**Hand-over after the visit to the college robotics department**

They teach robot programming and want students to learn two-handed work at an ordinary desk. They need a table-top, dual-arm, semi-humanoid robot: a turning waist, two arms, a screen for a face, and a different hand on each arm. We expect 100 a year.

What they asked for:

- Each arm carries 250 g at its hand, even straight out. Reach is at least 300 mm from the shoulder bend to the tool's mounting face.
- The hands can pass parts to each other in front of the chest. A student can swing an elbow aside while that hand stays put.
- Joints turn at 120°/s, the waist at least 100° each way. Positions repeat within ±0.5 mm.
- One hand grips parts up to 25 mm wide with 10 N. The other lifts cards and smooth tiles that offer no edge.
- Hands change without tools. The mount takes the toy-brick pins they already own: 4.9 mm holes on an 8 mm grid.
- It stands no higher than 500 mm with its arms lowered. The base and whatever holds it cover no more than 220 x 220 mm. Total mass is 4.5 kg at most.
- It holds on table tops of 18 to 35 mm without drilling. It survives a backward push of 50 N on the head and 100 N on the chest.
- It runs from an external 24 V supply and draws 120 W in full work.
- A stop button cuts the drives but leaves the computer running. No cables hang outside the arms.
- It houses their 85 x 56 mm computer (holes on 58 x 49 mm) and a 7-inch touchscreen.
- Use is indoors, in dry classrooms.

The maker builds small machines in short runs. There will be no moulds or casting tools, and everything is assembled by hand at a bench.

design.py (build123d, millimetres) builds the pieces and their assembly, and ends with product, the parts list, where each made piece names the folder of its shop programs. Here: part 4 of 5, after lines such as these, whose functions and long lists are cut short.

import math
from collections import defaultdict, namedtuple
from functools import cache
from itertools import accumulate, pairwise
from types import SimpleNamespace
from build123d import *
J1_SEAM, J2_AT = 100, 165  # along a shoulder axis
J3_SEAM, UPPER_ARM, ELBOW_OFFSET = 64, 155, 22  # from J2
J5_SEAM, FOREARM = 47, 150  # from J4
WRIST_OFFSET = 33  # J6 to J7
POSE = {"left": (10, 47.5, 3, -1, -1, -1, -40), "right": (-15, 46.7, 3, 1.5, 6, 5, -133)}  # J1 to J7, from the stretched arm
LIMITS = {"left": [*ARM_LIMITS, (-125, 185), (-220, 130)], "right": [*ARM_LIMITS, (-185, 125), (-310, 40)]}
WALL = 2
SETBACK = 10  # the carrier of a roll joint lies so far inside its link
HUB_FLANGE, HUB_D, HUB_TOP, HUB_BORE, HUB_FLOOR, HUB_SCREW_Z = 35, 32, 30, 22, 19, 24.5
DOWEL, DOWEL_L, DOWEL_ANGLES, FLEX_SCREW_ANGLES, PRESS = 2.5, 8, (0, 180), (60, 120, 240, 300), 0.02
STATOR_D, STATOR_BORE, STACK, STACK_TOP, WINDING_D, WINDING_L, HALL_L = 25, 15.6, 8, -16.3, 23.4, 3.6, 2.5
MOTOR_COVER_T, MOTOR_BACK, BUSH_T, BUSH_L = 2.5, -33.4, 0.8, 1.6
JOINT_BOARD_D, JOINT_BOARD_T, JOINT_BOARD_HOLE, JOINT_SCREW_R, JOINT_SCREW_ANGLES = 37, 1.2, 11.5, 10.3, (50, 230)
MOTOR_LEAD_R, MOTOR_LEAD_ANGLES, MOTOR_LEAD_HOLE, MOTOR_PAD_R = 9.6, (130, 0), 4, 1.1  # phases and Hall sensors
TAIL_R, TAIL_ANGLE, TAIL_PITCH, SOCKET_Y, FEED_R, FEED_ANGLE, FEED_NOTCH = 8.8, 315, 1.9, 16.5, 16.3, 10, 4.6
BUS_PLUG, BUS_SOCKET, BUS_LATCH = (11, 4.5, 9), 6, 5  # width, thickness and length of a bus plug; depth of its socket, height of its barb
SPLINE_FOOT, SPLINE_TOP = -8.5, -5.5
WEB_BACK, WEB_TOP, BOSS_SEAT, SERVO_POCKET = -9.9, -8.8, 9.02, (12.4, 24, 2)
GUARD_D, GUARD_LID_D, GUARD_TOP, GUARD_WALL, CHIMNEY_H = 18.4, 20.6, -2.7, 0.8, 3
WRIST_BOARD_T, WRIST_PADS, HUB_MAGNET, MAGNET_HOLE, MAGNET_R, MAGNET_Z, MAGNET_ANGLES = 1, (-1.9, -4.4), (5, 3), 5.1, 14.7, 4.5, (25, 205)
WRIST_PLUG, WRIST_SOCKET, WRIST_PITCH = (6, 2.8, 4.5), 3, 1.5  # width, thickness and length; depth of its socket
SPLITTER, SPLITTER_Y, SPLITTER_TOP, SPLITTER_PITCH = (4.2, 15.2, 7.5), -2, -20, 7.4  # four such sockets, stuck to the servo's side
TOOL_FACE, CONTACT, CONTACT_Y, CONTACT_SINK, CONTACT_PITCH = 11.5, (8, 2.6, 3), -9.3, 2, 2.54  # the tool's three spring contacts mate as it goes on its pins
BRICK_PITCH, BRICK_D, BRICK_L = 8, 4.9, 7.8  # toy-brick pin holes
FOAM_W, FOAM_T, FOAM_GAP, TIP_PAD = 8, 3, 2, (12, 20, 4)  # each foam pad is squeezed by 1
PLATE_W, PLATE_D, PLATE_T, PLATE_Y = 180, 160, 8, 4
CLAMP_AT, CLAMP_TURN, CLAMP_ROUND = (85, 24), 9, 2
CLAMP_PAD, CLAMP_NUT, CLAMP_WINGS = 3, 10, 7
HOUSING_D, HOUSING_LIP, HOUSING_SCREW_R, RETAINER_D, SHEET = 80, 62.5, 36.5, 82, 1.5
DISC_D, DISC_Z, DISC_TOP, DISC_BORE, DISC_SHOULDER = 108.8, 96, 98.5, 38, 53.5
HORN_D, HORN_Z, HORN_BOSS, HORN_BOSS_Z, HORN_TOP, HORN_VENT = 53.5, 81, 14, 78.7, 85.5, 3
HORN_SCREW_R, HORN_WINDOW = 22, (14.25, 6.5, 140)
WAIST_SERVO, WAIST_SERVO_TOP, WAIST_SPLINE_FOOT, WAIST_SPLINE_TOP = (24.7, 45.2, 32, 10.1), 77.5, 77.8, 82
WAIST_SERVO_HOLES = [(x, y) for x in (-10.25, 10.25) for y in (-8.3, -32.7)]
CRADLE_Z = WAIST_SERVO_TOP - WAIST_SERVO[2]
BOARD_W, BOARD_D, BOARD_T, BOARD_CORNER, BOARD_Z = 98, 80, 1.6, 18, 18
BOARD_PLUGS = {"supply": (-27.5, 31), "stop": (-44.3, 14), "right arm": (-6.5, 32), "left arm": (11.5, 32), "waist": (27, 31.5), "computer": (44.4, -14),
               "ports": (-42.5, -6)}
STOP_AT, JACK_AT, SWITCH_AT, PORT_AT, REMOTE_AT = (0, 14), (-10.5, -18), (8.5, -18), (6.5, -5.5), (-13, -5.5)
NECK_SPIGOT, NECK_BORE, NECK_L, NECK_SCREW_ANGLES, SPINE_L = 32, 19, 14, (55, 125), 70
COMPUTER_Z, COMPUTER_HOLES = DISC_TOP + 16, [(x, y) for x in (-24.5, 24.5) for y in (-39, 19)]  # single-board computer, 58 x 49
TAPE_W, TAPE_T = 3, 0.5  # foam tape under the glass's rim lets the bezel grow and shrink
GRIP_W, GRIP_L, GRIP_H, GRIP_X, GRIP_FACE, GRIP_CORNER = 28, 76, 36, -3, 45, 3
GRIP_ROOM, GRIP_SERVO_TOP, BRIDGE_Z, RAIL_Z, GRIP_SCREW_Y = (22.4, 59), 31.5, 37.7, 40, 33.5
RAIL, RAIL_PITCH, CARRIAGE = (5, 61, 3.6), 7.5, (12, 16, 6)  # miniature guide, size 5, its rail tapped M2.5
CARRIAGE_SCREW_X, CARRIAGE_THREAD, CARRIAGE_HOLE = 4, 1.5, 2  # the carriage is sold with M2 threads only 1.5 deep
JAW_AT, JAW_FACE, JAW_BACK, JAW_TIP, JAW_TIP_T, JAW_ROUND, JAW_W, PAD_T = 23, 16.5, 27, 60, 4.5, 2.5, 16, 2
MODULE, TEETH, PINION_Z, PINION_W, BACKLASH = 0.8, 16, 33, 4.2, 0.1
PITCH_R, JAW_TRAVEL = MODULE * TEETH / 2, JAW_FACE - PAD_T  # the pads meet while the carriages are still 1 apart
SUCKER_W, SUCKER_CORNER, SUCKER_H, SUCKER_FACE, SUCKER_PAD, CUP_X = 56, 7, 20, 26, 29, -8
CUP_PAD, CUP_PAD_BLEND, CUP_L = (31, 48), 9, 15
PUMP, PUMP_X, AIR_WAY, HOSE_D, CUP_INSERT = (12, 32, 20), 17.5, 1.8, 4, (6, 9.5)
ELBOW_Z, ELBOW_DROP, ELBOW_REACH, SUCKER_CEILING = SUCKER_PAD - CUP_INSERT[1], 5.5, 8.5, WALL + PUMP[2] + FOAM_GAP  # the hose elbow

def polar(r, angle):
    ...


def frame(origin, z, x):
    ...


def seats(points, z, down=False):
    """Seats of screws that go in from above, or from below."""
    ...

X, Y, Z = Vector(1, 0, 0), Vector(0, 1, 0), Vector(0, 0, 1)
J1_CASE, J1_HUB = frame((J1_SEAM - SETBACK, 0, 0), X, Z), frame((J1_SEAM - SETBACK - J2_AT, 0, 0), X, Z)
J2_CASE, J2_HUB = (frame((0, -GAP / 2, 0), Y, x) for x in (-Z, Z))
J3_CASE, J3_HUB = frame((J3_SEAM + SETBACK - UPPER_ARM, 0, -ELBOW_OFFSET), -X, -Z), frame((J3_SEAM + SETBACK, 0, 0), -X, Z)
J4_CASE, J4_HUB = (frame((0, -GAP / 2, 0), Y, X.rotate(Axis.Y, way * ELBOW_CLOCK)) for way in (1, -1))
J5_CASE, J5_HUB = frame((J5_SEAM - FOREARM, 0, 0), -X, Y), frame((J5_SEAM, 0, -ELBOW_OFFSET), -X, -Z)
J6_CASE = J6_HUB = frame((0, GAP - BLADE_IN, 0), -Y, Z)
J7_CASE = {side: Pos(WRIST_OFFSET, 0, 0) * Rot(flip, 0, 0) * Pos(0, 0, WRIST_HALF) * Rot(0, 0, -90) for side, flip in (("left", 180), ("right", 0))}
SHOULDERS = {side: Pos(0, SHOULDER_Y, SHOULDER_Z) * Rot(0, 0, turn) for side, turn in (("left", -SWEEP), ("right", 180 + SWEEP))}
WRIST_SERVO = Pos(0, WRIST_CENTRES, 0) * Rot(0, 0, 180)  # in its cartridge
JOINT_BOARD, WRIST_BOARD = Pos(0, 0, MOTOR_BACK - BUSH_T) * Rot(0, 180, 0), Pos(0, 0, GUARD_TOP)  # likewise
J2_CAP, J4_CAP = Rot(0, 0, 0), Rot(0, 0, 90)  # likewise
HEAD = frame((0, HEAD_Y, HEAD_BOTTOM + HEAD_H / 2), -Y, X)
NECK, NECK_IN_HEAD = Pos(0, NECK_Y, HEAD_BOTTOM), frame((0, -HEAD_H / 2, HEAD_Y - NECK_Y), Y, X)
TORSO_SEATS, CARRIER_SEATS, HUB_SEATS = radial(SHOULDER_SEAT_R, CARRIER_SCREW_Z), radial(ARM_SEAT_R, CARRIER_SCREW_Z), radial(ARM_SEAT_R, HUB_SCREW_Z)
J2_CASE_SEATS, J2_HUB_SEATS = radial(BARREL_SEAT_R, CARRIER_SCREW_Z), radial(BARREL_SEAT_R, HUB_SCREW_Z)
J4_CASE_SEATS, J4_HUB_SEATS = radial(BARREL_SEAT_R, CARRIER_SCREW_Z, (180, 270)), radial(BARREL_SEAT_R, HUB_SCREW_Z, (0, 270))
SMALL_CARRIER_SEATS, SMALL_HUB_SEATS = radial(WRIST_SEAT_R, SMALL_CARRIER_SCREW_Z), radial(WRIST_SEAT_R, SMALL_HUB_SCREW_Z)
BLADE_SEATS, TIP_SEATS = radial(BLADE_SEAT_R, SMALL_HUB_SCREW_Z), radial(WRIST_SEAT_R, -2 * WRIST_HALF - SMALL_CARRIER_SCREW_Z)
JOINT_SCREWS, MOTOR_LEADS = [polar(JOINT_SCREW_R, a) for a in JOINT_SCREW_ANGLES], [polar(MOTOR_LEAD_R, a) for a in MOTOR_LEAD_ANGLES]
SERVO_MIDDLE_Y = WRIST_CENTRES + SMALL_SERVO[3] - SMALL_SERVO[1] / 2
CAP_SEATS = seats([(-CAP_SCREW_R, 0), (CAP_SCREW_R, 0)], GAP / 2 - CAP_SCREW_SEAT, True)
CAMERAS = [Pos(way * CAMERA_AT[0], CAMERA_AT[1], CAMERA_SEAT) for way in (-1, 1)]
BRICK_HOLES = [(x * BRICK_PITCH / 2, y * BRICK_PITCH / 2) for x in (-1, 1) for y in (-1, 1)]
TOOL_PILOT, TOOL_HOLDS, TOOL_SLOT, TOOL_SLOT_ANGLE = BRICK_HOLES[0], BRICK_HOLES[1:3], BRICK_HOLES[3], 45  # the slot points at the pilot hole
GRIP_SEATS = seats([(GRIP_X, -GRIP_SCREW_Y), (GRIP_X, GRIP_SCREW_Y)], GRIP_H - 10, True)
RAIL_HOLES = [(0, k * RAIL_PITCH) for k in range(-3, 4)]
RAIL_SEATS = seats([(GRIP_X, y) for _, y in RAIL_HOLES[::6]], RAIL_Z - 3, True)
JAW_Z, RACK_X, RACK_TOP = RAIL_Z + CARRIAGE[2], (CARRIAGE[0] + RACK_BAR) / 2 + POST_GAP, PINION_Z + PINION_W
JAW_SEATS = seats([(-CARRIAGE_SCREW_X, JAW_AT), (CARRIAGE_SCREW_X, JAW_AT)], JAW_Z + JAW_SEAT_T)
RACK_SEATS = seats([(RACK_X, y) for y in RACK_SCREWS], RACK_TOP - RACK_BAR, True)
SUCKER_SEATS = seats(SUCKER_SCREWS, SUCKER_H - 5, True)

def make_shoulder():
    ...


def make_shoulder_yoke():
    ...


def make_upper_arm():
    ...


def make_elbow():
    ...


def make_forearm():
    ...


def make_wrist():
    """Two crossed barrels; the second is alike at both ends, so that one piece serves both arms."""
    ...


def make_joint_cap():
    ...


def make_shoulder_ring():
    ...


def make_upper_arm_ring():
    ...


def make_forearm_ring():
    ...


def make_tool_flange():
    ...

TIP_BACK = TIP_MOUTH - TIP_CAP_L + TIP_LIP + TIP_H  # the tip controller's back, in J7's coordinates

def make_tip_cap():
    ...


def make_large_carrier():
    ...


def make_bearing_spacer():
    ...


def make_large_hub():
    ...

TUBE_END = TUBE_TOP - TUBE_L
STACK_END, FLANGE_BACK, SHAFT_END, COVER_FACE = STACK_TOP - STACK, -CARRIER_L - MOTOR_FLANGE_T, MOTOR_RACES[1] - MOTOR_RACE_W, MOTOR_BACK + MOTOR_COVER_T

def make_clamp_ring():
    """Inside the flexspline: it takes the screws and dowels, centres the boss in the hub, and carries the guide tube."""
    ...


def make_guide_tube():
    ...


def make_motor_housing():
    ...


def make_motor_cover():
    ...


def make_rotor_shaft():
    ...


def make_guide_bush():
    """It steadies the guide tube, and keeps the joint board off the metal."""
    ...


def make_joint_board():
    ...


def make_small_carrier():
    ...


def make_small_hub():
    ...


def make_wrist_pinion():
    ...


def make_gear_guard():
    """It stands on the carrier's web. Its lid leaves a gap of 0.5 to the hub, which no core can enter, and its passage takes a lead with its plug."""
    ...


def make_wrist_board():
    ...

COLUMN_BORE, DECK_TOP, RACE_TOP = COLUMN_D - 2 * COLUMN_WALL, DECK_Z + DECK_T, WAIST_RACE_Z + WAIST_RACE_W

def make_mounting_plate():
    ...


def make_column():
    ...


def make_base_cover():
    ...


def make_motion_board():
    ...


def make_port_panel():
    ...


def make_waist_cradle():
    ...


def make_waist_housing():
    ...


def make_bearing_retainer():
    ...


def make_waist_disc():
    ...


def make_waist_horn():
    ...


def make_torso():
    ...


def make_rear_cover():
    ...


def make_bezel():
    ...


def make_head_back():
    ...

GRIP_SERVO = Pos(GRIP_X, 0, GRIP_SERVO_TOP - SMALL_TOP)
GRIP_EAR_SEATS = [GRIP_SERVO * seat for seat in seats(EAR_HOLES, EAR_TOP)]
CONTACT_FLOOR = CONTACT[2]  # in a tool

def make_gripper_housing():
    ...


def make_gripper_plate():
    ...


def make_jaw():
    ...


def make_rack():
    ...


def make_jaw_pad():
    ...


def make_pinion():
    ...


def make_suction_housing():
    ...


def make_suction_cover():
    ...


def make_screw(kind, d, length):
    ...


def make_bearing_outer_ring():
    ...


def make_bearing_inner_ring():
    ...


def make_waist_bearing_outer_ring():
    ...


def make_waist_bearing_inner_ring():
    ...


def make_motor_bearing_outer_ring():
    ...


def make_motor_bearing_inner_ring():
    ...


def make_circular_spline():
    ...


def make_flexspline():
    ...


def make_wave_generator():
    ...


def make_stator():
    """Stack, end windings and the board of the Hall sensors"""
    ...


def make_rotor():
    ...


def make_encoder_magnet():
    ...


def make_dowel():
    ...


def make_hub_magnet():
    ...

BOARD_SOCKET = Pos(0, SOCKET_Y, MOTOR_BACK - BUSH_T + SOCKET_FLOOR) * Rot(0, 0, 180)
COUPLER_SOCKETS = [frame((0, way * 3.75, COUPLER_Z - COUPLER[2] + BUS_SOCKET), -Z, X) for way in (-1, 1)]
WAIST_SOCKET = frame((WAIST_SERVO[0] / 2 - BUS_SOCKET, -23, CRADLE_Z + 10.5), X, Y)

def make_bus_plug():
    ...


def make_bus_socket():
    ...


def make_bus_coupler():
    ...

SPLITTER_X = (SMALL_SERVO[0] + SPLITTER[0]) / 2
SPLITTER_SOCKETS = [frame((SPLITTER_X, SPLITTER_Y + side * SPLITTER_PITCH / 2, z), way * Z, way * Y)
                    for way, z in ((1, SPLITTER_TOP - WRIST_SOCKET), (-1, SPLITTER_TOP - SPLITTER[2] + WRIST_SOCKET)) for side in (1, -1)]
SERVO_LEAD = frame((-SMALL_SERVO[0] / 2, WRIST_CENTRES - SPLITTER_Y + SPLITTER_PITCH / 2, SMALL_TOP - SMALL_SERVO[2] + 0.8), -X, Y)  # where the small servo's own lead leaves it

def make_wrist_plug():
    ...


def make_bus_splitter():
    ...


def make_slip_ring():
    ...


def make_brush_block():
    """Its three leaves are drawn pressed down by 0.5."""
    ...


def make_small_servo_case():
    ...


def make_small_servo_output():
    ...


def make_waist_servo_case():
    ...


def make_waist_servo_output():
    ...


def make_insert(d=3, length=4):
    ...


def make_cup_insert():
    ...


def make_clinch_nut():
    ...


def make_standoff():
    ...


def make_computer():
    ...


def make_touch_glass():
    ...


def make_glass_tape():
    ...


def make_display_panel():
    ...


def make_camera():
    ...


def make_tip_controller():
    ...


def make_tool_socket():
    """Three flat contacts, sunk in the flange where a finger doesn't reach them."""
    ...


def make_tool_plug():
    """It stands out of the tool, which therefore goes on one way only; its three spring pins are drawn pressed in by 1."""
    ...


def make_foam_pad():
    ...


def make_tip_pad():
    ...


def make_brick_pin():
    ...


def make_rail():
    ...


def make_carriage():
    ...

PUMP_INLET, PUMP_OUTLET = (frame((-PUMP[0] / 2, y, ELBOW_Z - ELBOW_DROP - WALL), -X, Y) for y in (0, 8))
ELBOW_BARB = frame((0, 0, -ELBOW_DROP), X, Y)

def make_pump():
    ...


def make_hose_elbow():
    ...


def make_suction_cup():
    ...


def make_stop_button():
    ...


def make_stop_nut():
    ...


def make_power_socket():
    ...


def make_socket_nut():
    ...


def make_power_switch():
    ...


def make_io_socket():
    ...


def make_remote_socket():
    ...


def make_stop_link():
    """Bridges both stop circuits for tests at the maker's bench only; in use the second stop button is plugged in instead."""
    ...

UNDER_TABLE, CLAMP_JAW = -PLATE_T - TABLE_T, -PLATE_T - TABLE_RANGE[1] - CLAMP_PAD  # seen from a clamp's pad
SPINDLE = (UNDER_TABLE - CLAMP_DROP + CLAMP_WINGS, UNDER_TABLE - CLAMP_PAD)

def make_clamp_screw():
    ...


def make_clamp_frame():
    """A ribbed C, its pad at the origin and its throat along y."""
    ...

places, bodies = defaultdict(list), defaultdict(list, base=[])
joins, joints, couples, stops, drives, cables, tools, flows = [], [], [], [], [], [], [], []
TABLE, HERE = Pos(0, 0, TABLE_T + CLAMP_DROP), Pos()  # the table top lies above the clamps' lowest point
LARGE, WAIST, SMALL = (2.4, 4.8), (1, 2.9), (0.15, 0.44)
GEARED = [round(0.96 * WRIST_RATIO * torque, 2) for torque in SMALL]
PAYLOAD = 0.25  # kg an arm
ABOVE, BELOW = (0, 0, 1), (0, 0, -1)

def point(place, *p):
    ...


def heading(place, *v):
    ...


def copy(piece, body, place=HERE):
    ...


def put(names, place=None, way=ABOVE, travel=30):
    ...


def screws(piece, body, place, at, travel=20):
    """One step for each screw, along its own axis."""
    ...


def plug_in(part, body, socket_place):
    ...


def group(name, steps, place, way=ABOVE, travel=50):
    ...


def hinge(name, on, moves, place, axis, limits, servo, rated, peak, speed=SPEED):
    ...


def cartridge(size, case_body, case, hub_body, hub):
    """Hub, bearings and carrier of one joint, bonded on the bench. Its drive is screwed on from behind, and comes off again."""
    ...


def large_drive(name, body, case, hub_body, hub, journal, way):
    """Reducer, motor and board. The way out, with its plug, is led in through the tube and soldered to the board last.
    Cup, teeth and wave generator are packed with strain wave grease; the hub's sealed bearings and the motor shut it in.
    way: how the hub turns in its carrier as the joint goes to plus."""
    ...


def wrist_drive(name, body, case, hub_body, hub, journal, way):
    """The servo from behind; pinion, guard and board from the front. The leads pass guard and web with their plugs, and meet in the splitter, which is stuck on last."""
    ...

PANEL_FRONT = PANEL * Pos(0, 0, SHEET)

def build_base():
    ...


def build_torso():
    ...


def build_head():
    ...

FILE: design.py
def build_arm(side):
    q = POSE[side]
    names = ["torso"] + [f"{side} {name}" for name in ("shoulder", "yoke", "upper arm", "elbow", "forearm", "wrist", "flange")]
    link = [SHOULDERS[side]]
    for move in (Pos(J2_AT, 0, 0) * Rot(q[0], 0, 0), Rot(0, -q[1], 0), Rot(q[2], 0, 0) * Pos(UPPER_ARM, 0, ELBOW_OFFSET), Rot(0, -q[3], 0),
                 Pos(FOREARM, 0, -ELBOW_OFFSET) * Rot(q[4] - 90, 0, 0), Rot(0, -q[5], 0), J7_CASE[side] * Rot(0, 0, 90 + q[6])):
        link.append(link[-1] * move)
    # Each joint: its size and the way that counts as plus; then for the carrier and for the hub: the link, the place in it, the screw and its seats.
    layout = [("Large", 1, (0, J1_CASE, "M2.5x10", TORSO_SEATS), (1, J1_HUB, "M2.5x12", HUB_SEATS)),
              ("Large", -1, (1, J2_CASE, "M2.5x8", J2_CASE_SEATS), (2, J2_HUB, "M2.5x12", J2_HUB_SEATS)),
              ("Large", -1, (3, J3_CASE, "M2.5x8", CARRIER_SEATS), (2, J3_HUB, "M2.5x12", HUB_SEATS)),
              ("Large", -1, (3, J4_CASE, "M2.5x8", J4_CASE_SEATS), (4, J4_HUB, "M2.5x12", J4_HUB_SEATS)),
              ("Small", -1, (5, J5_CASE, "M2x8", SMALL_CARRIER_SEATS), (4, J5_HUB, "M2x8", SMALL_HUB_SEATS)),
              ("Small", 1, (6, J6_CASE, "M2x8", SMALL_CARRIER_SEATS), (5, J6_HUB, "M2x6", BLADE_SEATS)),
              ("Small", 1, (6, J7_CASE[side], "M2x8", SMALL_CARRIER_SEATS), (7, HERE, "M2x8 black", SMALL_HUB_SEATS))]
    pieces, axes = ("Shoulder", "Shoulder yoke", "Upper arm", "Elbow", "Forearm", "Wrist", "Tool flange"), []
    shells = ["Torso-1", *(copy(*row) for row in zip(pieces, names[1:], link[1:]))]
    for k, (size, plus, (c, case, case_screw, case_seats), (h, hub, hub_screw, hub_seats)) in enumerate(layout):
        case, hub, name = link[c] * case, link[h] * hub, f"{side} J{k + 1}"
        carrier, journal, bench = cartridge(size, names[c], case, names[h], hub)
        if size == "Large":
            (motor, drive), board = large_drive(name, names[c], case, names[h], hub, journal, plus * (h - c)), None
        else:
            motor, board, drive = wrist_drive(name, names[c], case, names[h], hub, journal, plus * (h - c))
        hinge(name, names[k], names[k + 1], case, (0, 0, plus), [end - q[k] for end in LIMITS[side][k]], motor, *(LARGE if size == "Large" else GEARED))
        joins.extend([[carrier, shells[c], "press"], [journal, shells[h], "press"]])
        axes.append(SimpleNamespace(name=name, case=case, hub=hub, case_body=names[c], hub_body=names[h], bench=bench + drive, board=board,
                                    on_case=screws(f"Sunk screw {case_screw}", names[c], case, case_seats),
                                    on_hub=screws(f"Sunk screw {hub_screw}", names[h], hub, hub_seats)))
    j1, j2, j3, j4, j5, j6, j7 = axes
    shoulder, yoke, upper_arm, elbow, forearm, wrist, flange = shells[1:]
    face = link[7] * Pos(0, 0, TOOL_FACE)
    contacts, pins = copy("Tool socket", names[7], face), [copy("Brick pin", names[7], face * seat) for seat in seats(BRICK_HOLES, 0)]
    housing, tool = (build_gripper if side == "right" else build_suction_tool)(names[7], face)
    slip_ring, brushes = copy("Slip ring", names[7], link[7]), copy("Brush block", names[6], j7.case)
    joins.extend([[contacts, flange, "glue"], [slip_ring, flange, "glue"], [brushes, j7.board, "solder"], *([pin, part, "snap"] for pin in pins for part in (flange, housing))])
    wire_arm(side, names, link, axes, face)
    # Every joint is built and tried on the bench. Yoke and elbow get their next joint and both plugs while the dome is still open; each lead
    # is drawn through its link and plugged before the next joint is pushed home.
    yoke_steps = [put(yoke), bond_ring("Upper arm ring", j3, yoke), *group(j3.name, j3.bench, j3.case, BELOW, 30), *j3.on_hub, *couple_leads(j2, yoke)]
    elbow_steps = [put(elbow), *group(j5.name, [*j5.bench, put(copy("Forearm ring", j5.hub_body, j5.hub), j5.hub)], j5.case, BELOW, 20), *j5.on_hub,
                   *couple_leads(j4, elbow)]
    flange_steps = [*j7.bench, put(brushes, face, travel=15),
                    *group(f"{side} contacts", [put(flange), put(contacts, face), put(slip_ring, face, BELOW, 10)], face, travel=20), *j7.on_hub]
    return [*group(j1.name, j1.bench, j1.case, travel=60), *j1.on_case,
            *group(names[1], [put(shoulder), bond_ring("Shoulder ring", j1, shoulder)], j1.case, travel=30), *j1.on_hub,
            *group(j2.name, j2.bench, j2.case), *j2.on_case, *close_barrel(j2, J2_CAP), *group(names[2], yoke_steps, j2.case, travel=40), *j2.on_hub,
            put(upper_arm, j3.case, BELOW, 60), *j3.on_case,
            *group(j4.name, j4.bench, j4.case), *j4.on_case, *close_barrel(j4, J4_CAP), *group(names[4], elbow_steps, j4.case, travel=40), *j4.on_hub,
            put(forearm, j5.case, BELOW, 50), *j5.on_case,
            *group(j6.name, j6.bench, j6.case, BELOW, 20), *j6.on_hub, put(wrist, j6.case, BELOW, 50), *j6.on_case,
            *group(j7.name, flange_steps, j7.case), *j7.on_case, *build_tip(names[6], j7.case),
            put(pins, face, travel=15), *group(f"{side} tool", tool, face, travel=15)]


def bond_ring(piece, axis, shell):
    joins.append([ring := copy(piece, axis.hub_body, axis.hub * Pos(0, 0, SETBACK)), shell, "glue"])
    return put(ring, axis.hub, BELOW, 10)


def couple_leads(axis, shell):
    joins.append([coupler := copy("Bus coupler", axis.hub_body, axis.hub), shell, "glue"])
    return [put(coupler, axis.hub, BELOW, 50), *(plug_in(coupler, axis.hub_body, axis.hub * at) for at in COUPLER_SOCKETS)]


def close_barrel(axis, turn):
    cap = axis.case * turn
    return [put(copy("Joint cap", axis.case_body, cap), cap, BELOW, 15), *screws("Forming screw 1.6x5", axis.case_body, cap, CAP_SEATS)]


def bond_tool_plug(body, face, housing):
    joins.append([plug := copy("Tool plug", body, face), housing, "glue"])
    return put(plug, face, BELOW, 10)


def build_tip(body, place):
    controller, pad = copy("Tip controller", body, place), copy("Tip pad", body, place * Pos(0, SERVO_MIDDLE_Y, TIP_BACK))
    joins.append([pad, controller, "glue"])
    steps = [put(copy("Tip cap", body, place)), put(controller, place), put(pad, place)]
    return [*group(f"{body} tip", steps, place, BELOW, 20), *screws("Forming screw 2x7", body, place, TIP_SEATS)]


def build_gripper(body, face):
    centre = face * Pos(GRIP_X, 0, 0)
    housing, plate, rail = copy("Gripper housing", body, face), copy("Gripper plate", body, face), copy("Rail", body, centre * Pos(0, 0, RAIL_Z))
    servo = [copy("Small servo case", body, face * GRIP_SERVO), copy("Small servo output", "pinion", face * GRIP_SERVO)]
    pinion = copy("Pinion", "pinion", centre)
    hinge("gripper", body, "pinion", centre * Pos(0, 0, PINION_Z), BELOW, (0, math.degrees(JAW_TRAVEL / PITCH_R)), servo, *SMALL, 300)
    tools.append({"on": housing, "at": point(centre, 0, 0, (JAW_Z + JAW_TIP) / 2), "payload_kg": PAYLOAD})
    jaws, carriages, pads, jaw_steps = ("first jaw", "second jaw"), [], [], []
    for k, name in enumerate(jaws):
        at = centre * Rot(0, 0, 180 * k)
        carriages.append(copy("Carriage", name, at * Pos(0, JAW_AT, RAIL_Z)))
        jaw, rack, pad = copy("Jaw", name, at), copy("Rack", name, at), copy("Jaw pad", name, at * frame((0, JAW_FACE, (JAW_Z + JAW_TIP) / 2), -Y, X))
        joins.append([pad, jaw, "glue"])
        pads.append(pad)
        joints.append({"name": name, "type": "slide", "on": body, "moves": name, "at": point(at, 0, JAW_AT, JAW_Z), "axis": heading(at, 0, -1, 0), "range": [0, JAW_TRAVEL]})
        couples.append({"follows": name, "drive": "gripper", "ratio": math.radians(PITCH_R), "between": [rack, pinion]})
        stops.append({"joint": name, "at": 0, "between": [carriages[-1], plate]})
        jaw_steps += [put(jaw, face), *screws("Socket screw M2x4", name, at, JAW_SEATS), put(pad, at, (0, -1, 0), 5),
                      put(rack, at, BELOW, 10), *screws("Forming screw 1.6x8", name, at, RACK_SEATS)]
    stops.extend({"joint": name, "at": JAW_TRAVEL, "between": pair} for name, pair in zip(jaws, (pads, pads[::-1])))
    front = [put(plate), put([rail, *carriages], face), *screws("Socket screw M2.5x6", body, face, RAIL_SEATS), *jaw_steps]
    return housing, [put(housing), bond_tool_plug(body, face, housing), put(servo, face, travel=40), *screws("Tapping screw 2.2x6.5", body, face, GRIP_EAR_SEATS),
                     put(pinion, face), *screws("Socket screw M2x5", "pinion", centre, seats([(0, 0)], RACK_TOP)),
                     *group("gripper front", front, face, travel=20), *screws("Tapping screw 2.2x16", body, face, GRIP_SEATS, 45)]


def build_suction_tool(body, face):
    pump, port, elbow = face * Pos(PUMP_X, 0, WALL), face * Pos(CUP_X, 0, SUCKER_PAD), face * Pos(CUP_X, 0, ELBOW_Z)
    housing, cover, insert = copy("Suction housing", body, face), copy("Suction cover", body, face), copy("Cup insert", body, port)
    unit, foam = copy("Pump", body, pump), copy("Foam pad", body, face * Pos(PUMP_X, 0, SUCKER_CEILING - FOAM_T))
    joins.append([insert, cover, "press"])  # knurled and melted in
    joins.extend([foam, part, "glue"] for part in (cover, unit))
    # Cup and elbow meet inside the insert, their threads sealed, so no printed wall holds vacuum. The pump blows into the housing, which has
    # exhaust holes, and its valve vents the cup. The hose is a 4 x 2.5 silicone tube pushed over both barbs
    cable(HOSE_D, (body, pump * PUMP_INLET, (0, 0, 3), ABOVE), (body, elbow * ELBOW_BARB, (0, 0, ELBOW_REACH - 1), BELOW), finish="clear")
    flows.append({"of": "air", "bar": 0.5, "in": point(port, 0, 0, CUP_L / 2), "out": point(elbow * ELBOW_BARB, 0, 0, ELBOW_REACH / 2), "bore": AIR_WAY})  # under vacuum, from cup to hose
    front = [put(cover), put(insert, face), put(copy("Hose elbow", body, elbow), face, BELOW, 10), put(foam, face, BELOW, 10), put(unit, face, BELOW, 10)]
    tools.append({"on": housing, "at": point(port, 0, 0, CUP_L), "payload_kg": PAYLOAD})
    return housing, [put(housing), bond_tool_plug(body, face, housing), *group("suction front", front, face, travel=30),
                     *screws("Tapping screw 2.2x9.5", body, face, SUCKER_SEATS, 30), put(copy("Suction cup", body, port), face)]


def build_clamps():
    steps = []
    for colour, way in (("Orange", -1), ("Yellow", 1)):
        at = Pos(way * CLAMP_AT[0], CLAMP_AT[1], PLATE_T) * Rot(0, 0, way * CLAMP_TURN)
        steps.append(put([copy(f"{colour} clamp", "base", at), copy("Clamp screw", "base", at)], at, (way, 0.3, 0), 60))
    return steps


# ================================================================ cables
TRUNK_D, LEAD_D, CORE_D, SUPPLY_D, STOP_D, PLUG_TOP = 3.5, 3, 1.2, 2.2, 1.2, BOARD_Z + BOARD_T + 9
THIN_D, HALL_D = 1, 2.2  # a motor's or small servo's own core, and the sleeve of five Hall leads
PHASE_PADS, HALL_PADS = ([Vector(at) + polar(MOTOR_PAD_R, 90 + 360 * k / count) for k in range(count)] for at, count in zip(MOTOR_LEADS, (3, 5)))
TAIL_PADS = [Vector(TAIL_R, k * TAIL_PITCH).rotate(Axis.Z, TAIL_ANGLE) for k in range(-2, 3)]


def cable(d, *way, finish="black rubber"):
    """way: for each stop the body, the place that the point is given in, the point, and the direction."""
    cables.append({"d": d, "finish": finish, "through": [[body, point(place, *p), heading(place, *along)] for body, place, p, along in way]})


def three_cores(*way, d=CORE_D):
    """Three loose cores: supply, ground and serial data. A stop with a fifth item lays them side by side, each so far from the next."""
    for k, finish in enumerate(("red rubber", "black rubber", "white rubber")):
        aside, through = Vector(1, 2, 3), []
        for body, place, p, along, *step in way:
            along = Vector(heading(place, *along))
            aside = (aside - along * aside.dot(along)).normalized()
            if step:
                spot = point(place, *(Vector(p) + Vector(*step) * (k - 1)))
            else:
                spot = Vector(point(place, *p)) + aside.rotate(Axis((0, 0, 0), along), 120 * k) * 0.6 * d
            through.append([body, [round(v, 3) for v in spot], list(along)])
        cables.append({"d": d, "finish": finish, "through": through})


def base(p, along):
    return "base", HERE, p, along


def torso(p, along, place=HERE):
    return "torso", place, p, along


def panel(at, depth, along):
    return "base", PANEL_FRONT, (*at, -depth), along


def board(name, along=ABOVE, aside=(0, 0)):
    return base((BOARD_PLUGS[name][0] + aside[0], BOARD_PLUGS[name][1] + aside[1], PLUG_TOP), along)


def back(way):
    return [(name, place, p, -Vector(along), *step) for name, place, p, along, *step in way[::-1]]


def wire_large_joint(j):
    """The motor's leads through its cover, and the five cores of the way out, from the tube's mouth to their pads."""
    on_board = lambda p, z, along: (j.case_body, j.case * JOINT_BOARD, (p.X, p.Y, z), along)
    motor, mouth = STACK_END - WINDING_L - HALL_L, MOTOR_BACK - BUSH_T - TUBE_END
    for d, pad in (*((THIN_D, pad) for pad in PHASE_PADS), (HALL_D, Vector(MOTOR_LEADS[1]))):
        cable(d, on_board(pad, MOTOR_BACK - BUSH_T - motor, ABOVE), on_board(pad, 0, ABOVE))
    for k, (pad, finish) in enumerate(zip(TAIL_PADS, ("red", "black", "white", "black", "orange"))):
        core = Vector(polar(0.9 * CORE_D, TAIL_ANGLE + 72 * (k - 2)))
        cable(CORE_D, on_board(core, mouth - 1, ABOVE), on_board((core + pad) / 2, mouth + 3, pad - core), on_board(pad, JOINT_BOARD_T, BELOW), finish=f"{finish} rubber")

def wire_arm(side, body, link, axes, face):
    s, (j1, j2, j3, j4, j5, j6, j7) = 1 if side == "left" else -1, axes
    slot, flat, ribbon = polar(HORN_WINDOW[0], 90 - s * 30), (CONTACT_PITCH, 0, 0), (0, WRIST_PITCH, 0)
    on = lambda k, p, along, *step: (body[k], link[k], p, along, *step)
    in_case = lambda j, p, along, *step: (j.case_body, j.case, p, along, *step)
    in_hub = lambda j, p, along: (j.hub_body, j.hub, p, along)
    # Out of a joint board's plug: sideways at a bend joint, or round the motor and back through the board's notch at a roll joint
    plug = lambda j: (j.case_body, j.case * BOARD_SOCKET, (0, 0, BUS_PLUG[2]), ABOVE)
    sideways = lambda j: [plug(j), in_case(j, (0, 27, -14), (0, 1, 0))]
    backward = lambda j: [plug(j), in_case(j, (-13.5, 10.8, -14.2), (-1, -0.6, -0.4)), in_case(j, (-18.6, 2.8, -26), (0.3, -0.2, -1)),
                          in_case(j, (*polar(FEED_R, 180 - FEED_ANGLE), -37), BELOW)]
    # Out of a guide tube, of a coupler's plug and of a splitter's plug; and through a guard to that splitter
    shaft = lambda j: [in_case(j, (0, 0, TUBE_END + 1), ABOVE), in_hub(j, (0, 0, HUB_FLOOR), ABOVE)]
    coupler = lambda j, k: (j.hub_body, j.hub * COUPLER_SOCKETS[k], (0, 0, BUS_PLUG[2]), ABOVE)
    tap = lambda j, k: in_case(j, (SPLITTER_SOCKETS[k] * Pos(0, 0, WRIST_PLUG[2])).position, BELOW if k > 1 else ABOVE, ribbon)
    guard = lambda j: [in_case(j, (5.4, -1, 0), BELOW, (0, CORE_D, 0)), in_case(j, (6.9, -0.4, WEB_BACK), (0.2, 0.15, -1), (0, CORE_D, 0)), *back([tap(j, 0)])]
    down_the_way = lambda j: [in_hub(j, (0, 13, 22.3), (0, 1, -0.1)), in_hub(j, (0, 23, 15.5), (0, 0.7, -1))]
    for j in (j1, j2, j3, j4):
        wire_large_joint(j)
    # Board to J1, through the waist
    cable(TRUNK_D, board(f"{side} arm"), base((s * 12, 21, 52), (0, -0.5, 1)), base((*slot, HORN_Z - 3), ABOVE), torso((*slot, RACE_TOP), ABOVE),
          torso((s * 24, 9, 106), (s, -0.3, 0.25)), torso((s * 40, 3, 122), ABOVE), torso((s * 22, 0, 190), (-s * 0.3, 0, 1)), *back(backward(j1)))
    # J1's tail to J2; the tails of J2 and J4 to the couplers in yoke and elbow; J3's tail to the yoke's coupler; J3 to J4
    cable(TRUNK_D, *shaft(j1), *back(sideways(j2)))
    for j in (j2, j4):
        cable(TRUNK_D, *shaft(j), in_hub(j, (0, -1.9, 25.8), (0, -0.55, 1)), *back([coupler(j, 0)]))
    cable(TRUNK_D, *shaft(j3), *back([coupler(j2, 1), *down_the_way(j2)]))
    cable(TRUNK_D, *backward(j3), in_case(j4, (-3.4, 21.9, -14), (0.7, -1, -0.6)), *back([plug(j4)]))
    # At each wrist joint, the servo's and the board's own leads to the splitter
    for j in (j5, j6, j7):
        three_cores((j.case_body, j.case * WRIST_SERVO * SERVO_LEAD, (0, 0, -2), ABOVE, (-WRIST_PITCH, 0, 0)), *back([tap(j, 3)]), d=THIN_D)
        three_cores(in_case(j, (*WRIST_PADS, GUARD_TOP), BELOW, ribbon), in_case(j, (3.2, -4.2, -8), (1, 0, -0.15), (0, CORE_D, 0)),
                    in_case(j, (7.7, -4.4, -12.2), (0.1, -0.1, -1), (0, CORE_D, 0)), *back([tap(j, 1)]))
    # Plug to plug: the elbow's coupler to J5, J5 to J6, J6 to J7; and J7 to the tip controller
    three_cores(coupler(j4, 1), *down_the_way(j4), in_hub(j5, (1, -2, 12), (0.1, 0, -1)), *guard(j5))
    three_cores(tap(j5, 2), in_case(j5, (6, 1, -38), (-0.6, 0, -1)), on(5, (-62, -18, 0), (0.55, -1, 0)), on(5, (-48, -27, 0), (1, 0, 0)),
                in_hub(j6, (0, 13, 6), (0, -1, 0)), in_hub(j6, (3.5, 2.5, 5), (0.5, -0.8, -0.5)), *guard(j6))
    three_cores(tap(j6, 2), in_case(j6, (10, -2.1, -39.7), (1, -0.7, -0.4)), in_case(j6, (-1.2, -14.4, -29.8), (-0.4, 1, 0.7)), on(6, (WRIST_OFFSET / 2, 0, 0), (1, 0, 0)),
                in_case(j7, (6, -12.6, -21), (1, -0.4, -0.1)), in_case(j7, (13.6, -7.2, -25.1), (0.3, 1, -0.1)), in_case(j7, (13.9, 1.5, -15.2), (-1, 0.1, 0.5), ribbon),
                *back([tap(j7, 0)]))
    three_cores(tap(j7, 2), in_case(j7, (SPLITTER_X, SPLITTER_Y + SPLITTER_PITCH / 2, TIP_BACK), BELOW, ribbon))
    # The slip ring's back to the tool's contacts; both turn with the flange
    three_cores(*((body[7], face, (0, CONTACT_Y, z), BELOW, flat) for z in (-CONTACT_SINK - CONTACT[2], -BRICK_PITCH)))
    # Inside the tool
    start = (body[7], face, (0, CONTACT_Y, CONTACT_FLOOR), ABOVE, flat)
    if side == "left":
        three_cores(start, (body[7], face, (0, CONTACT_Y, 9), ABOVE, flat), (body[7], face, (PUMP_X - PUMP[0] / 2, -10, 17), (1, 0, 0)))
    else:
        stacked = (((-7.5, CONTACT_Y, 10.4), (-1, 0, 0)), ((-12, -4, 11), (0, 1, 0.1)), ((-12.5, 7, 10.6), (0, 1, -0.1)))
        three_cores(start, (body[7], face, (0, CONTACT_Y, 5.5), ABOVE, flat), *((body[7], face, *stop, (0, 0, CORE_D)) for stop in stacked),
                    (body[7], face * GRIP_SERVO * SERVO_LEAD, (0, -0.4, -1), BELOW))


def wire_body():
    switch_tags = [(SWITCH_AT[0] + x, SWITCH_AT[1] + 2) for x in (-3.5, 3.5)]
    # Socket to switch to board, and the return
    cable(SUPPLY_D, panel(JACK_AT, 18, BELOW), panel((JACK_AT[0] + 7.5, JACK_AT[1] + 2), 25.5, (1, 0.1, 0)), panel(switch_tags[0], 16.5, ABOVE), finish="red rubber")
    cable(SUPPLY_D, panel(switch_tags[1], 16.5, (0, 0.3, -1)), base((-20, 35, 39), (-1, -0.4, 0)), board("supply", BELOW, (-2, 0)), finish="red rubber")
    cable(SUPPLY_D, panel((JACK_AT[0], JACK_AT[1] + 4), 18, (0, 1, -0.5)), base((-8, 37, 43), (-1, -0.1, 0)), board("supply", BELOW, (2, 0)))
    # Each of the two stop circuits: board to button, button to the remote socket, and back to the board
    for way in (-1, 1):
        tag, pin = (lambda x: (STOP_AT[0] + x, STOP_AT[1] + 3 * way)), (lambda x: (REMOTE_AT[0] + x, REMOTE_AT[1] + 1.27 * way))
        cable(STOP_D, panel(tag(3), 33, (1, 0, -0.3)), board("stop", BELOW, (0, 3.75 * way)))
        cable(STOP_D, panel(tag(-3), 33, (-1, 0, 0)), panel(pin(-1.27), 10, ABOVE))
        cable(STOP_D, panel(pin(1.27), 10, (0, 0.3, -1)), base((-12, 39, 50 + way), (-1, -0.2, 0)), board("stop", BELOW, (0, 1.25 * way)))
    cable(LEAD_D, panel(PORT_AT, 10, (0.5, 0.2, -1)), base((-20, 35, 46), (-1, -0.6, 0)), base((-37, 12, 41), (-0.3, -1, -0.4)), board("ports", BELOW), finish="grey rubber")
    three_cores(board("waist"), base((43, 0, 47), (0, -1, 0.5)), base((32, -23, 55), (-1, -0.2, 0)), ("base", WAIST_SOCKET, (0, 0, BUS_PLUG[2]), BELOW))
    # 5 V and the serial line to the computer
    cable(LEAD_D, board("computer"), base((30, 4, 40), (-0.8, 1, 0.1)), base((12, 14, 43), (-1, 0.2, 0.6)), base((1, 14.5, 60), (-0.1, 0, 1)),
          base((0, HORN_WINDOW[0], HORN_Z - 3), ABOVE), torso((0, HORN_WINDOW[0], RACE_TOP), ABOVE), torso((14, -4, 105), (0.7, -0.7, 0)),
          torso((46, -14, 122), ABOVE), torso((35, -12, 137), (-1, 0, 0)), torso((24.5, -10, COMPUTER_Z + 10), BELOW))
    # To the screen: video from its socket; touch and 5 V from the pin header
    video = [torso((-29, -16.5, COMPUTER_Z + 3.2), (-1, 0, 0)), torso((-42, -16.5, COMPUTER_Z + 17), ABOVE), torso((-10, -8, 205), (0.3, 0.1, 1))]
    touch = [torso((24.5, 10, COMPUTER_Z + 10), ABOVE), torso((8, 5, 205), (-0.15, 0, 1))]
    for d, start, x, socket_x in ((TRUNK_D, video, -4, -8), (LEAD_D, touch, 4, 7)):
        cable(d, *start, torso((x, 0, -22), ABOVE, NECK), torso((x, 0, NECK_L), ABOVE, NECK), torso((socket_x, -15, -13), (0, 1, 0), HEAD))
    # Each camera to a USB socket, with an angled plug
    for way, at, x in zip((-1, 1), CAMERAS, (-17, -14.5)):
        cable(1.6, torso((0, 4, -3.5), (0, 1, -0.5), HEAD * at), torso((way * 18, -42, -16), (-way, 0.2, -0.7), HEAD), torso((way * 5, -6, NECK_L + 3), BELOW, NECK),
              torso((way * 4, -6, -22), BELOW, NECK), torso((x + 3, 16, 172), (-0.1, 0.3, -1)), torso((x, 44, COMPUTER_Z + 19.5), (0, 1, -0.1)),
              torso((x, 49.5, COMPUTER_Z + 14), BELOW), torso((x, 44, COMPUTER_Z + 8.5), (0, -1, 0)))


order = build_base() + build_torso() + build_arm("left") + build_arm("right") + build_head() + build_clamps()
wire_body()


def copies(piece, shape):
    return [place * shape for place in places[piece]]


if __name__ == "__main__":
    assembly = Compound(children=[
        *copies("Column", make_column()),  # Column
        *copies("Insert", make_insert()),  # Insert
        *copies("Waist housing", make_waist_housing()),  # Waist housing
        *copies("Waist disc", make_waist_disc()),  # Waist disc
        *copies("Waist bearing outer ring", make_waist_bearing_outer_ring()),  # Waist bearing outer ring
        *copies("Waist bearing inner ring", make_waist_bearing_inner_ring()),  # Waist bearing inner ring
        *copies("Waist servo case", make_waist_servo_case()),  # Waist servo case
        *copies("Waist servo output", make_waist_servo_output()),  # Waist servo output
        *copies("Clinch nut", make_clinch_nut()),  # Clinch nut
        *copies("Standoff", make_standoff()),  # Standoff
        *copies("Bus plug", make_bus_plug()),  # Bus plug
        *copies("Waist cradle", make_waist_cradle()),  # Waist cradle
        *copies("Base cover", make_base_cover()),  # Base cover
        *copies("Motion board", make_motion_board()),  # Motion board
        *copies("Bearing retainer", make_bearing_retainer()),  # Bearing retainer
        *copies("Waist horn", make_waist_horn()),  # Waist horn
        *copies("Port panel", make_port_panel()),  # Port panel
        *copies("Power switch", make_power_switch()),  # Power switch
        *copies("IO socket", make_io_socket()),  # IO socket
        *copies("Remote socket", make_remote_socket()),  # Remote socket
        *copies("Stop link", make_stop_link()),  # Stop link
        *copies("Stop button", make_stop_button()),  # Stop button
        *copies("Stop nut", make_stop_nut()),  # Stop nut
        *copies("Power socket", make_power_socket()),  # Power socket
        *copies("Socket nut", make_socket_nut()),  # Socket nut
        *copies("Mounting plate", make_mounting_plate()),  # Mounting plate
        *copies("Computer", make_computer()),  # Computer
        *copies("Torso", make_torso()),  # Torso
        *copies("Circular spline", make_circular_spline()),  # Circular spline
        *copies("Flexspline", make_flexspline()),  # Flexspline
        *copies("Wave generator", make_wave_generator()),  # Wave generator
        *copies("Dowel", make_dowel()),  # Dowel
        *copies("Clamp ring", make_clamp_ring()),  # Clamp ring
        *copies("Guide tube", make_guide_tube()),  # Guide tube
        *copies("Motor housing", make_motor_housing()),  # Motor housing
        *copies("Stator", make_stator()),  # Stator
        *copies("Rotor", make_rotor()),  # Rotor
        *copies("Rotor shaft", make_rotor_shaft()),  # Rotor shaft
        *copies("Motor bearing outer ring", make_motor_bearing_outer_ring()),  # Motor bearing outer ring
        *copies("Motor bearing inner ring", make_motor_bearing_inner_ring()),  # Motor bearing inner ring
        *copies("Motor cover", make_motor_cover()),  # Motor cover
        *copies("Guide bush", make_guide_bush()),  # Guide bush
        *copies("Joint board", make_joint_board()),  # Joint board
        *copies("Bus socket", make_bus_socket()),  # Bus socket
        *copies("Encoder magnet", make_encoder_magnet()),  # Encoder magnet
        *copies("Large carrier", make_large_carrier()),  # Large carrier
        *copies("Large hub", make_large_hub()),  # Large hub
        *copies("Bearing outer ring", make_bearing_outer_ring()),  # Bearing outer ring
        *copies("Bearing inner ring", make_bearing_inner_ring()),  # Bearing inner ring
        *copies("Bearing spacer", make_bearing_spacer()),  # Bearing spacer
        *copies("Bus coupler", make_bus_coupler()),  # Bus coupler
        *copies("Shoulder ring", make_shoulder_ring()),  # Shoulder ring
        *copies("Shoulder", make_shoulder()),  # Shoulder
        *copies("Shoulder yoke", make_shoulder_yoke()),  # Shoulder yoke
        *copies("Joint cap", make_joint_cap()),  # Joint cap
        *copies("Upper arm ring", make_upper_arm_ring()),  # Upper arm ring
        *copies("Upper arm", make_upper_arm()),  # Upper arm
        *copies("Elbow", make_elbow()),  # Elbow
        *copies("Small servo case", make_small_servo_case()),  # Small servo case
        *copies("Small servo output", make_small_servo_output()),  # Small servo output
        *copies("Small carrier", make_small_carrier()),  # Small carrier
        *copies("Small hub", make_small_hub()),  # Small hub
        *copies("Wrist pinion", make_wrist_pinion()),  # Wrist pinion
        *copies("Gear guard", make_gear_guard()),  # Gear guard
        *copies("Wrist board", make_wrist_board()),  # Wrist board
        *copies("Hub magnet", make_hub_magnet()),  # Hub magnet
        *copies("Bus splitter", make_bus_splitter()),  # Bus splitter
        *copies("Wrist plug", make_wrist_plug()),  # Wrist plug
        *copies("Slip ring", make_slip_ring()),  # Slip ring
        *copies("Brush block", make_brush_block()),  # Brush block
        *copies("Forearm ring", make_forearm_ring()),  # Forearm ring
        *copies("Forearm", make_forearm()),  # Forearm
        *copies("Wrist", make_wrist()),  # Wrist
        *copies("Tool flange", make_tool_flange()),  # Tool flange
        *copies("Tool socket", make_tool_socket()),  # Tool socket
        *copies("Tool plug", make_tool_plug()),  # Tool plug
        *copies("Brick pin", make_brick_pin()),  # Brick pin
        *copies("Suction housing", make_suction_housing()),  # Suction housing
        *copies("Suction cover", make_suction_cover()),  # Suction cover
        *copies("Cup insert", make_cup_insert()),  # Cup insert
        *copies("Pump", make_pump()),  # Pump
        *copies("Foam pad", make_foam_pad()),  # Foam pad
        *copies("Hose elbow", make_hose_elbow()),  # Hose elbow
        *copies("Suction cup", make_suction_cup()),  # Suction cup
        *copies("Tip controller", make_tip_controller()),  # Tip controller
        *copies("Tip cap", make_tip_cap()),  # Tip cap
        *copies("Tip pad", make_tip_pad()),  # Tip pad
        *copies("Gripper housing", make_gripper_housing()),  # Gripper housing
        *copies("Gripper plate", make_gripper_plate()),  # Gripper plate
        *copies("Rail", make_rail()),  # Rail
        *copies("Pinion", make_pinion()),  # Pinion
        *copies("Carriage", make_carriage()),  # Carriage
        *copies("Jaw", make_jaw()),  # Jaw
        *copies("Rack", make_rack()),  # Rack
        *copies("Jaw pad", make_jaw_pad()),  # Jaw pad
        *copies("Bezel", make_bezel()),  # Bezel
        *copies("Glass tape", make_glass_tape()),  # Glass tape
        *copies("Touch glass", make_touch_glass()),  # Touch glass
        *copies("Display panel", make_display_panel()),  # Display panel
        *copies("Camera", make_camera()),  # Camera
        *copies("Head back", make_head_back()),  # Head back
        *copies("Rear cover", make_rear_cover()),  # Rear cover
        *copies("Orange clamp", make_clamp_frame()),  # Orange clamp
        *copies("Clamp screw", make_clamp_screw()),  # Clamp screw
        *copies("Yellow clamp", make_clamp_frame()),  # Yellow clamp
        *copies("Button screw M3x12", make_screw("button", 3, 12)),  # Button screw M3x12
        *copies("Button screw M3x16", make_screw("button", 3, 16)),  # Button screw M3x16
        *copies("Forming screw 1.6x5", make_screw("socket", 1.6, 5)),  # Forming screw 1.6x5
        *copies("Forming screw 1.6x8", make_screw("socket", 1.6, 8)),  # Forming screw 1.6x8
        *copies("Forming screw 2x7", make_screw("sunk", 2, 7)),  # Forming screw 2x7
        *copies("Socket screw M1.6x10", make_screw("socket", 1.6, 10)),  # Socket screw M1.6x10
        *copies("Socket screw M1.6x4", make_screw("socket", 1.6, 4)),  # Socket screw M1.6x4
        *copies("Socket screw M1.6x6", make_screw("socket", 1.6, 6)),  # Socket screw M1.6x6
        *copies("Socket screw M2.5x6", make_screw("socket", 2.5, 6)),  # Socket screw M2.5x6
        *copies("Socket screw M2x4", make_screw("socket", 2, 4)),  # Socket screw M2x4
        *copies("Socket screw M2x5", make_screw("socket", 2, 5)),  # Socket screw M2x5
        *copies("Socket screw M2x6", make_screw("socket", 2, 6)),  # Socket screw M2x6
        *copies("Socket screw M2x8", make_screw("socket", 2, 8)),  # Socket screw M2x8
        *copies("Socket screw M4x14", make_screw("socket", 4, 14)),  # Socket screw M4x14
        *copies("Socket screw M4x6 with thread lock", make_screw("socket", 4, 6)),  # Socket screw M4x6 with thread lock
        *copies("Sunk screw M2.5x10", make_screw("sunk", 2.5, 10)),  # Sunk screw M2.5x10
        *copies("Sunk screw M2.5x12", make_screw("sunk", 2.5, 12)),  # Sunk screw M2.5x12
        *copies("Sunk screw M2.5x6", make_screw("sunk", 2.5, 6)),  # Sunk screw M2.5x6
        *copies("Sunk screw M2.5x8", make_screw("sunk", 2.5, 8)),  # Sunk screw M2.5x8
        *copies("Sunk screw M2x6", make_screw("sunk", 2, 6)),  # Sunk screw M2x6
        *copies("Sunk screw M2x8", make_screw("sunk", 2, 8)),  # Sunk screw M2x8
        *copies("Sunk screw M2x8 black", make_screw("sunk", 2, 8)),  # Sunk screw M2x8 black
        *copies("Tapping screw 2.2x16", make_screw("tapping", 2.2, 16)),  # Tapping screw 2.2x16
        *copies("Tapping screw 2.2x6.5", make_screw("tapping", 2.2, 6.5)),  # Tapping screw 2.2x6.5
        *copies("Tapping screw 2.2x9.5", make_screw("tapping", 2.2, 9.5)),  # Tapping screw 2.2x9.5
        *copies("Tapping screw 2.9x9.5", make_screw("tapping", 2.9, 9.5)),  # Tapping screw 2.9x9.5
    ])

    def made(piece, material, finish):
        return {"folder": piece.lower().replace(" ", "_"), "material": material, "finish": finish}

    def thread(d, start, end, male=False, pitch=None):
        return {"male": male, "d": d, "pitch": pitch or {1.6: 0.35, 2: 0.4, 2.5: 0.45, 3: 0.5, 5: 0.8, 8: 1.25}[d], "from": list(start), "to": list(end)}

    def tapped(d, points, z0, z1):
        return [thread(d, (x, y, z0), (x, y, z1)) for x, y in points]

    def unit(name, material, finish, grams, threads=()):
        return {"bought": name, "material": material, "finish": finish, "grams": grams, **({"threads": list(threads)} if threads else {})}

    def arm(side, *angles):
        return {f"{side} J{k + 1}": angle for k, angle in enumerate(angles)}

    reducer = "strain wave reducer, cup component set 8, 100 to 1, 2.4 N m, with hollow wave generator and two dowel holes"
    motor, motor_bearing = "frameless motor 25 x 8 with Hall sensors, 24 V, 0.04 N m at 2.5 A, 0.11 N m peak", "ball bearing MR128ZZ, 8 x 12 x 3.5"
    small_servo = "bus servo 32 x 12 x 27.5 with two ears, 25T spline, 6 V 1.2 A, metal gears, 0.44 N m, with driver and 12-bit magnetic encoder, multi-turn"
    waist_servo = "bus servo 45.2 x 24.7 x 35, 25T spline, 12 V 2.7 A, 345:1, 2.9 N m, with driver and 12-bit magnetic encoder"
    bearing, waist_bearing = "thin section ball bearing 6705-2RZ, 25 x 32 x 4, greased, with non-contact seals", "open four-point ball bearing 50 x 66 x 8"
    screen, guide = "7 inch touchscreen with video driver board, 5 V 2.5 W", "profile rail and carriage miniature 5, tapped rail cut to 61, two carriages"
    stop, jack = "emergency stop button 16 mm, 30 mm head, twist release, 2 NC, 5 A", "panel power socket for a 5.5 x 2.5 plug, M12 neck, 30 V 10 A"
    clamp = "table C clamp, 50 mm opening, 60 mm throat, M8 wing screw"
    white = ["Torso", "Rear cover", "Shoulder", "Shoulder yoke", "Upper arm", "Elbow", "Forearm", "Wrist", "Joint cap", "Tip cap",
             "Shoulder ring", "Upper arm ring", "Forearm ring", "Gripper housing", "Gripper plate", "Jaw", "Suction cover"]
    slot_flank = [round(middle + aside, 2) for middle, aside in zip(TOOL_SLOT, polar(BRICK_D / 2, TOOL_SLOT_ANGLE + 90))]
    tool_datums = {"datums": [[0, 0, 0], [*TOOL_PILOT, BRICK_L / 2], [*slot_flank, BRICK_L / 2]]}  # the face on the flange, the pilot hole and the slot
    standards = {"Socket": "ISO4762", "Button": "ISO7380", "Tapping": "TAPPING"}

    product = {
        "name": "Dual-arm desktop robot",
        "yearly": 100,
        "pieces": {
            **{p: made(p, "PA12", "white paint") for p in white},
            **{p: made(p, "PA12", "#8a9099 paint") for p in ("Column", "Base cover", "Tool flange")},
            **{p: made(p, "PA12", "black paint") for p in ("Bezel", "Head back", "Suction housing")},
            **{p: made(p, "aluminium 6061-T6", "aluminium") for p in ("Large carrier", "Large hub", "Bearing spacer", "Small carrier", "Waist housing", "Waist disc", "Waist horn",
                                                                       "Motor housing", "Motor cover")},
            **{p: made(p, "aluminium 7075-T6", "aluminium") for p in ("Small hub", "Rotor shaft")},
            "Clamp ring": made("Clamp ring", "stainless steel 303", "steel"),
            "Guide tube": made("Guide tube", "stainless steel 304", "steel"),
            "Guide bush": made("Guide bush", "acetal (POM)", "white plastic"),
            "Gear guard": made("Gear guard", "PA12", "white plastic"),
            **{p: made(p, "aluminium 5052-H32", "aluminium") for p in ("Waist cradle", "Bearing retainer", "Port panel")},
            "Mounting plate": made("Mounting plate", "acrylic", "clear"),
            **{p: made(p, "FR4", "green plastic") for p in ("Motion board", "Joint board", "Wrist board")},
            **{p: made(p, "brass C360", "brass") for p in ("Pinion", "Rack", "Wrist pinion")},
            "Jaw pad": made("Jaw pad", "rubber", "black rubber"),
            **{p: {"bought": f"{standards[p.split()[0]]} {p.split()[2]}"} for p in places if " screw " in p and p.split()[0] in standards},
            **{p: {"bought": f"ISO10642 {p.split()[2]}", "finish": "blackened steel" if "black" in p else "white paint"} for p in places if p.startswith("Sunk screw")},
            "Forming screw 2x7": unit("thread-forming screw for plastics, countersunk, 2 x 7", "steel", "white paint", 0.2, [thread(2, (0, 0, -1.3), (0, 0, -7), True, -0.8)]),
            "Forming screw 1.6x8": unit("thread-forming screw for plastics, socket head, 1.6 x 8", "steel", "zinc steel", 0.2, [thread(1.6, (0, 0, 0), (0, 0, -8), True, -0.65)]),
            "Forming screw 1.6x5": unit("thread-forming screw for plastics, socket head, A2, 1.6 x 5", "stainless steel", "steel", 0.15, [thread(1.6, (0, 0, 0), (0, 0, -5), True, -0.65)]),
            "Dowel": {"bought": f"ISO2338 {DOWEL}x{DOWEL_L}"},
            "Hub magnet": {"bought": "MAGNET {}x{}".format(*HUB_MAGNET)},
            "Bus socket": unit("board socket for a servo bus plug, 5 ways, 2 pitch, 5 A", "PA6", "white plastic", 0.4),
            "Wrist plug": unit("keyed crimp plug with friction lock, 3 ways, 1.5 pitch, 3 A", "PA6", "white plastic", 0.1),
            "Bus splitter": unit("self-adhesive splitter for four plugs, 3 ways, 1.5 pitch, 3 A", "PA6", "white plastic", 0.6),
            "Slip ring": unit("disc of a flat slip ring, 21 across, 3 gold tracks, 3 A", "FR4", "gold", 0.8),
            "Brush block": unit("brush block for a flat slip ring, 3 ways, 3 A, surface mount", "PA6", "black plastic", 0.2),
            "Bus plug": unit("keyed and latched servo bus plug, 5 ways, 2 pitch, 5 A", "PA6", "white plastic", 0.5),
            "Bus coupler": unit("coupler for two servo bus plugs, 5 ways, 5 A", "PA6", "white plastic", 1.3),
            "Tool socket": unit("target block for spring contacts, 3 ways, 2.54 pitch, 3 A", "PA6", "black plastic", 0.2),
            "Tool plug": unit("spring contact block, 3 ways, 2.54 pitch, 3 A", "PA6", "black plastic", 0.3),
            "Insert": {"bought": "INSERT M3x4"},
            "Cup insert": {"bought": "INSERT M5x9.5"},
            "Clinch nut": {"bought": "CLINCH M4"},
            "Standoff": unit("hexagon standoff M2.5 x 16, tapped through", "brass", "brass", 2.3, tapped(2.5, [(0, 0)], 0, COMPUTER_Z - DISC_TOP)),
            "Circular spline": unit(reducer, "steel", "ground steel", 13),
            "Flexspline": unit(reducer, "steel", "ground steel", 5.1) | {"flexible": True},
            "Wave generator": unit(reducer, "steel", "ground steel", 7.8),
            "Stator": unit(motor, "steel", "copper", 22),
            "Rotor": unit(motor, "steel", "nickel", 6.5),
            "Motor bearing outer ring": unit(motor_bearing, "bearing steel", "ground steel", 0.7),
            "Motor bearing inner ring": unit(motor_bearing, "bearing steel", "ground steel", 0.4),
            "Encoder magnet": unit("ring magnet 10 x 5 x 3, magnetised across", "steel", "nickel", 1.3),
            "Small servo case": unit(small_servo, "aluminium", "black paint", 19),
            "Small servo output": unit(small_servo, "steel", "steel", 1, tapped(2, [(0, 0)], SPLINE_TOP, SPLINE_TOP - 6)),
            "Waist servo case": unit(waist_servo, "PA6-GF30", "black plastic", 53, tapped(2, WAIST_SERVO_HOLES, CRADLE_Z, CRADLE_Z + 6)),
            "Waist servo output": unit(waist_servo, "steel", "steel", 2, tapped(3, [(0, 0)], WAIST_SPLINE_TOP, WAIST_SPLINE_TOP - 6)),
            "Bearing outer ring": unit(bearing, "bearing steel", "ground steel", 4.5),
            "Bearing inner ring": unit(bearing, "bearing steel", "ground steel", 2.5),
            "Waist bearing outer ring": unit(waist_bearing, "bearing steel", "ground steel", 37),
            "Waist bearing inner ring": unit(waist_bearing, "bearing steel", "ground steel", 25),
            "Computer": unit("single-board computer 85 x 56, quad-core, 4 GB, with heat sink, 5 V 6 W", "FR4", "green plastic", 52),
            "Glass tape": unit(f"double-sided acrylic foam tape {TAPE_W} x {TAPE_T}", "foam", "black rubber", 0.6),
            "Touch glass": unit(screen, "glass", "black plastic", 50),
            "Display panel": unit(screen, "glass", "#d5e8fa plastic", 170),
            "Camera": unit("USB camera module, 2 megapixels, 5 V 0.5 W", "FR4", "black plastic", 3),
            "Tip controller": unit("controller module 24 x 24 x 10 with LED matrix, button and bus adapter, 5 to 6 V 0.5 A", "PC", "dark grey plastic", 7),
            "Foam pad": unit("self-adhesive foam pad 8 x 8 x 3", "foam", "black rubber", 0.1),
            "Tip pad": unit("self-adhesive foam pad 12 x 20 x 4", "foam", "black rubber", 0.2),
            "Brick pin": unit("toy-brick friction pin 4.9 x 16", "acetal (POM)", "black plastic", 0.2),
            "Rail": unit(guide, "bearing steel", "ground steel", 8, tapped(2.5, RAIL_HOLES, 0, RAIL[2])),
            "Carriage": unit(guide, "bearing steel", "ground steel", 5, tapped(2, [(-CARRIAGE_SCREW_X, 0), (CARRIAGE_SCREW_X, 0)], CARRIAGE[2], CARRIAGE[2] - CARRIAGE_THREAD)),
            "Pump": unit("diaphragm vacuum pump with vent valve and driver, 6 V 2 W", "PA6", "grey plastic", 22),
            "Hose elbow": unit("miniature barb elbow M5, for 4 x 2.5 tube", "brass", "nickel", 4, [thread(5, (0, 0, 0), (0, 0, 3.5), True)]),
            "Suction cup": unit("short vacuum cup with one fold, 21 across, silicone, M5 male, 11 N", "silicone", "#e6e0da plastic", 5, [thread(5, (0, 0, 0), (0, 0, -4.5), True)]),
            "Stop button": unit(stop, "PA6", "red plastic", 16, [thread(16, (0, 0, -9.5), (0, 0, -0.5), True, 1)]),
            "Stop nut": unit(stop, "PA6", "grey plastic", 1.5, [thread(16, (0, 0, -SHEET - 4), (0, 0, -SHEET), False, 1)]),
            "Power socket": unit(jack, "PA6-GF30", "black plastic", 2.6, [thread(12, (0, 0, -14), (0, 0, 0), True, 1)]),
            "Socket nut": unit(jack, "brass", "nickel", 2, [thread(12, (0, 0, -SHEET - 4.3), (0, 0, -SHEET), False, 1)]),
            "Power switch": {"bought": "SWITCH rocker"},
            "IO socket": unit("snap-in panel socket 2 x 8, 2.54 pitch, 3.3 V", "PA6", "black plastic", 3),
            "Remote socket": unit("snap-in panel socket 2 x 2, 2.54 pitch, 30 V 1 A", "PA6", "black plastic", 1),
            "Stop link": unit("shorting plug 2 x 2, 2.54 pitch, 30 V 1 A", "PA6", "red plastic", 0.6),
            "Orange clamp": unit(clamp, "aluminium", "#d9400f paint", 55, tapped(8, [(0, 0)], CLAMP_JAW, CLAMP_JAW - CLAMP_NUT)),
            "Yellow clamp": unit(clamp, "aluminium", "#d6b80f paint", 55, tapped(8, [(0, 0)], CLAMP_JAW, CLAMP_JAW - CLAMP_NUT)),
            "Clamp screw": unit(clamp, "steel", "zinc steel", 31, [thread(8, *((0, 0, z) for z in SPINDLE), True)]),
        },
        "bodies": dict(bodies),
        "joins": joins,
        "joints": joints,
        "stops": stops,
        "couples": couples,
        "drives": drives,
        "tools": tools,
        "tolerances": {"Gripper housing": tool_datums, "Suction housing": tool_datums, "together": [["Large hub", "Clamp ring"]]},
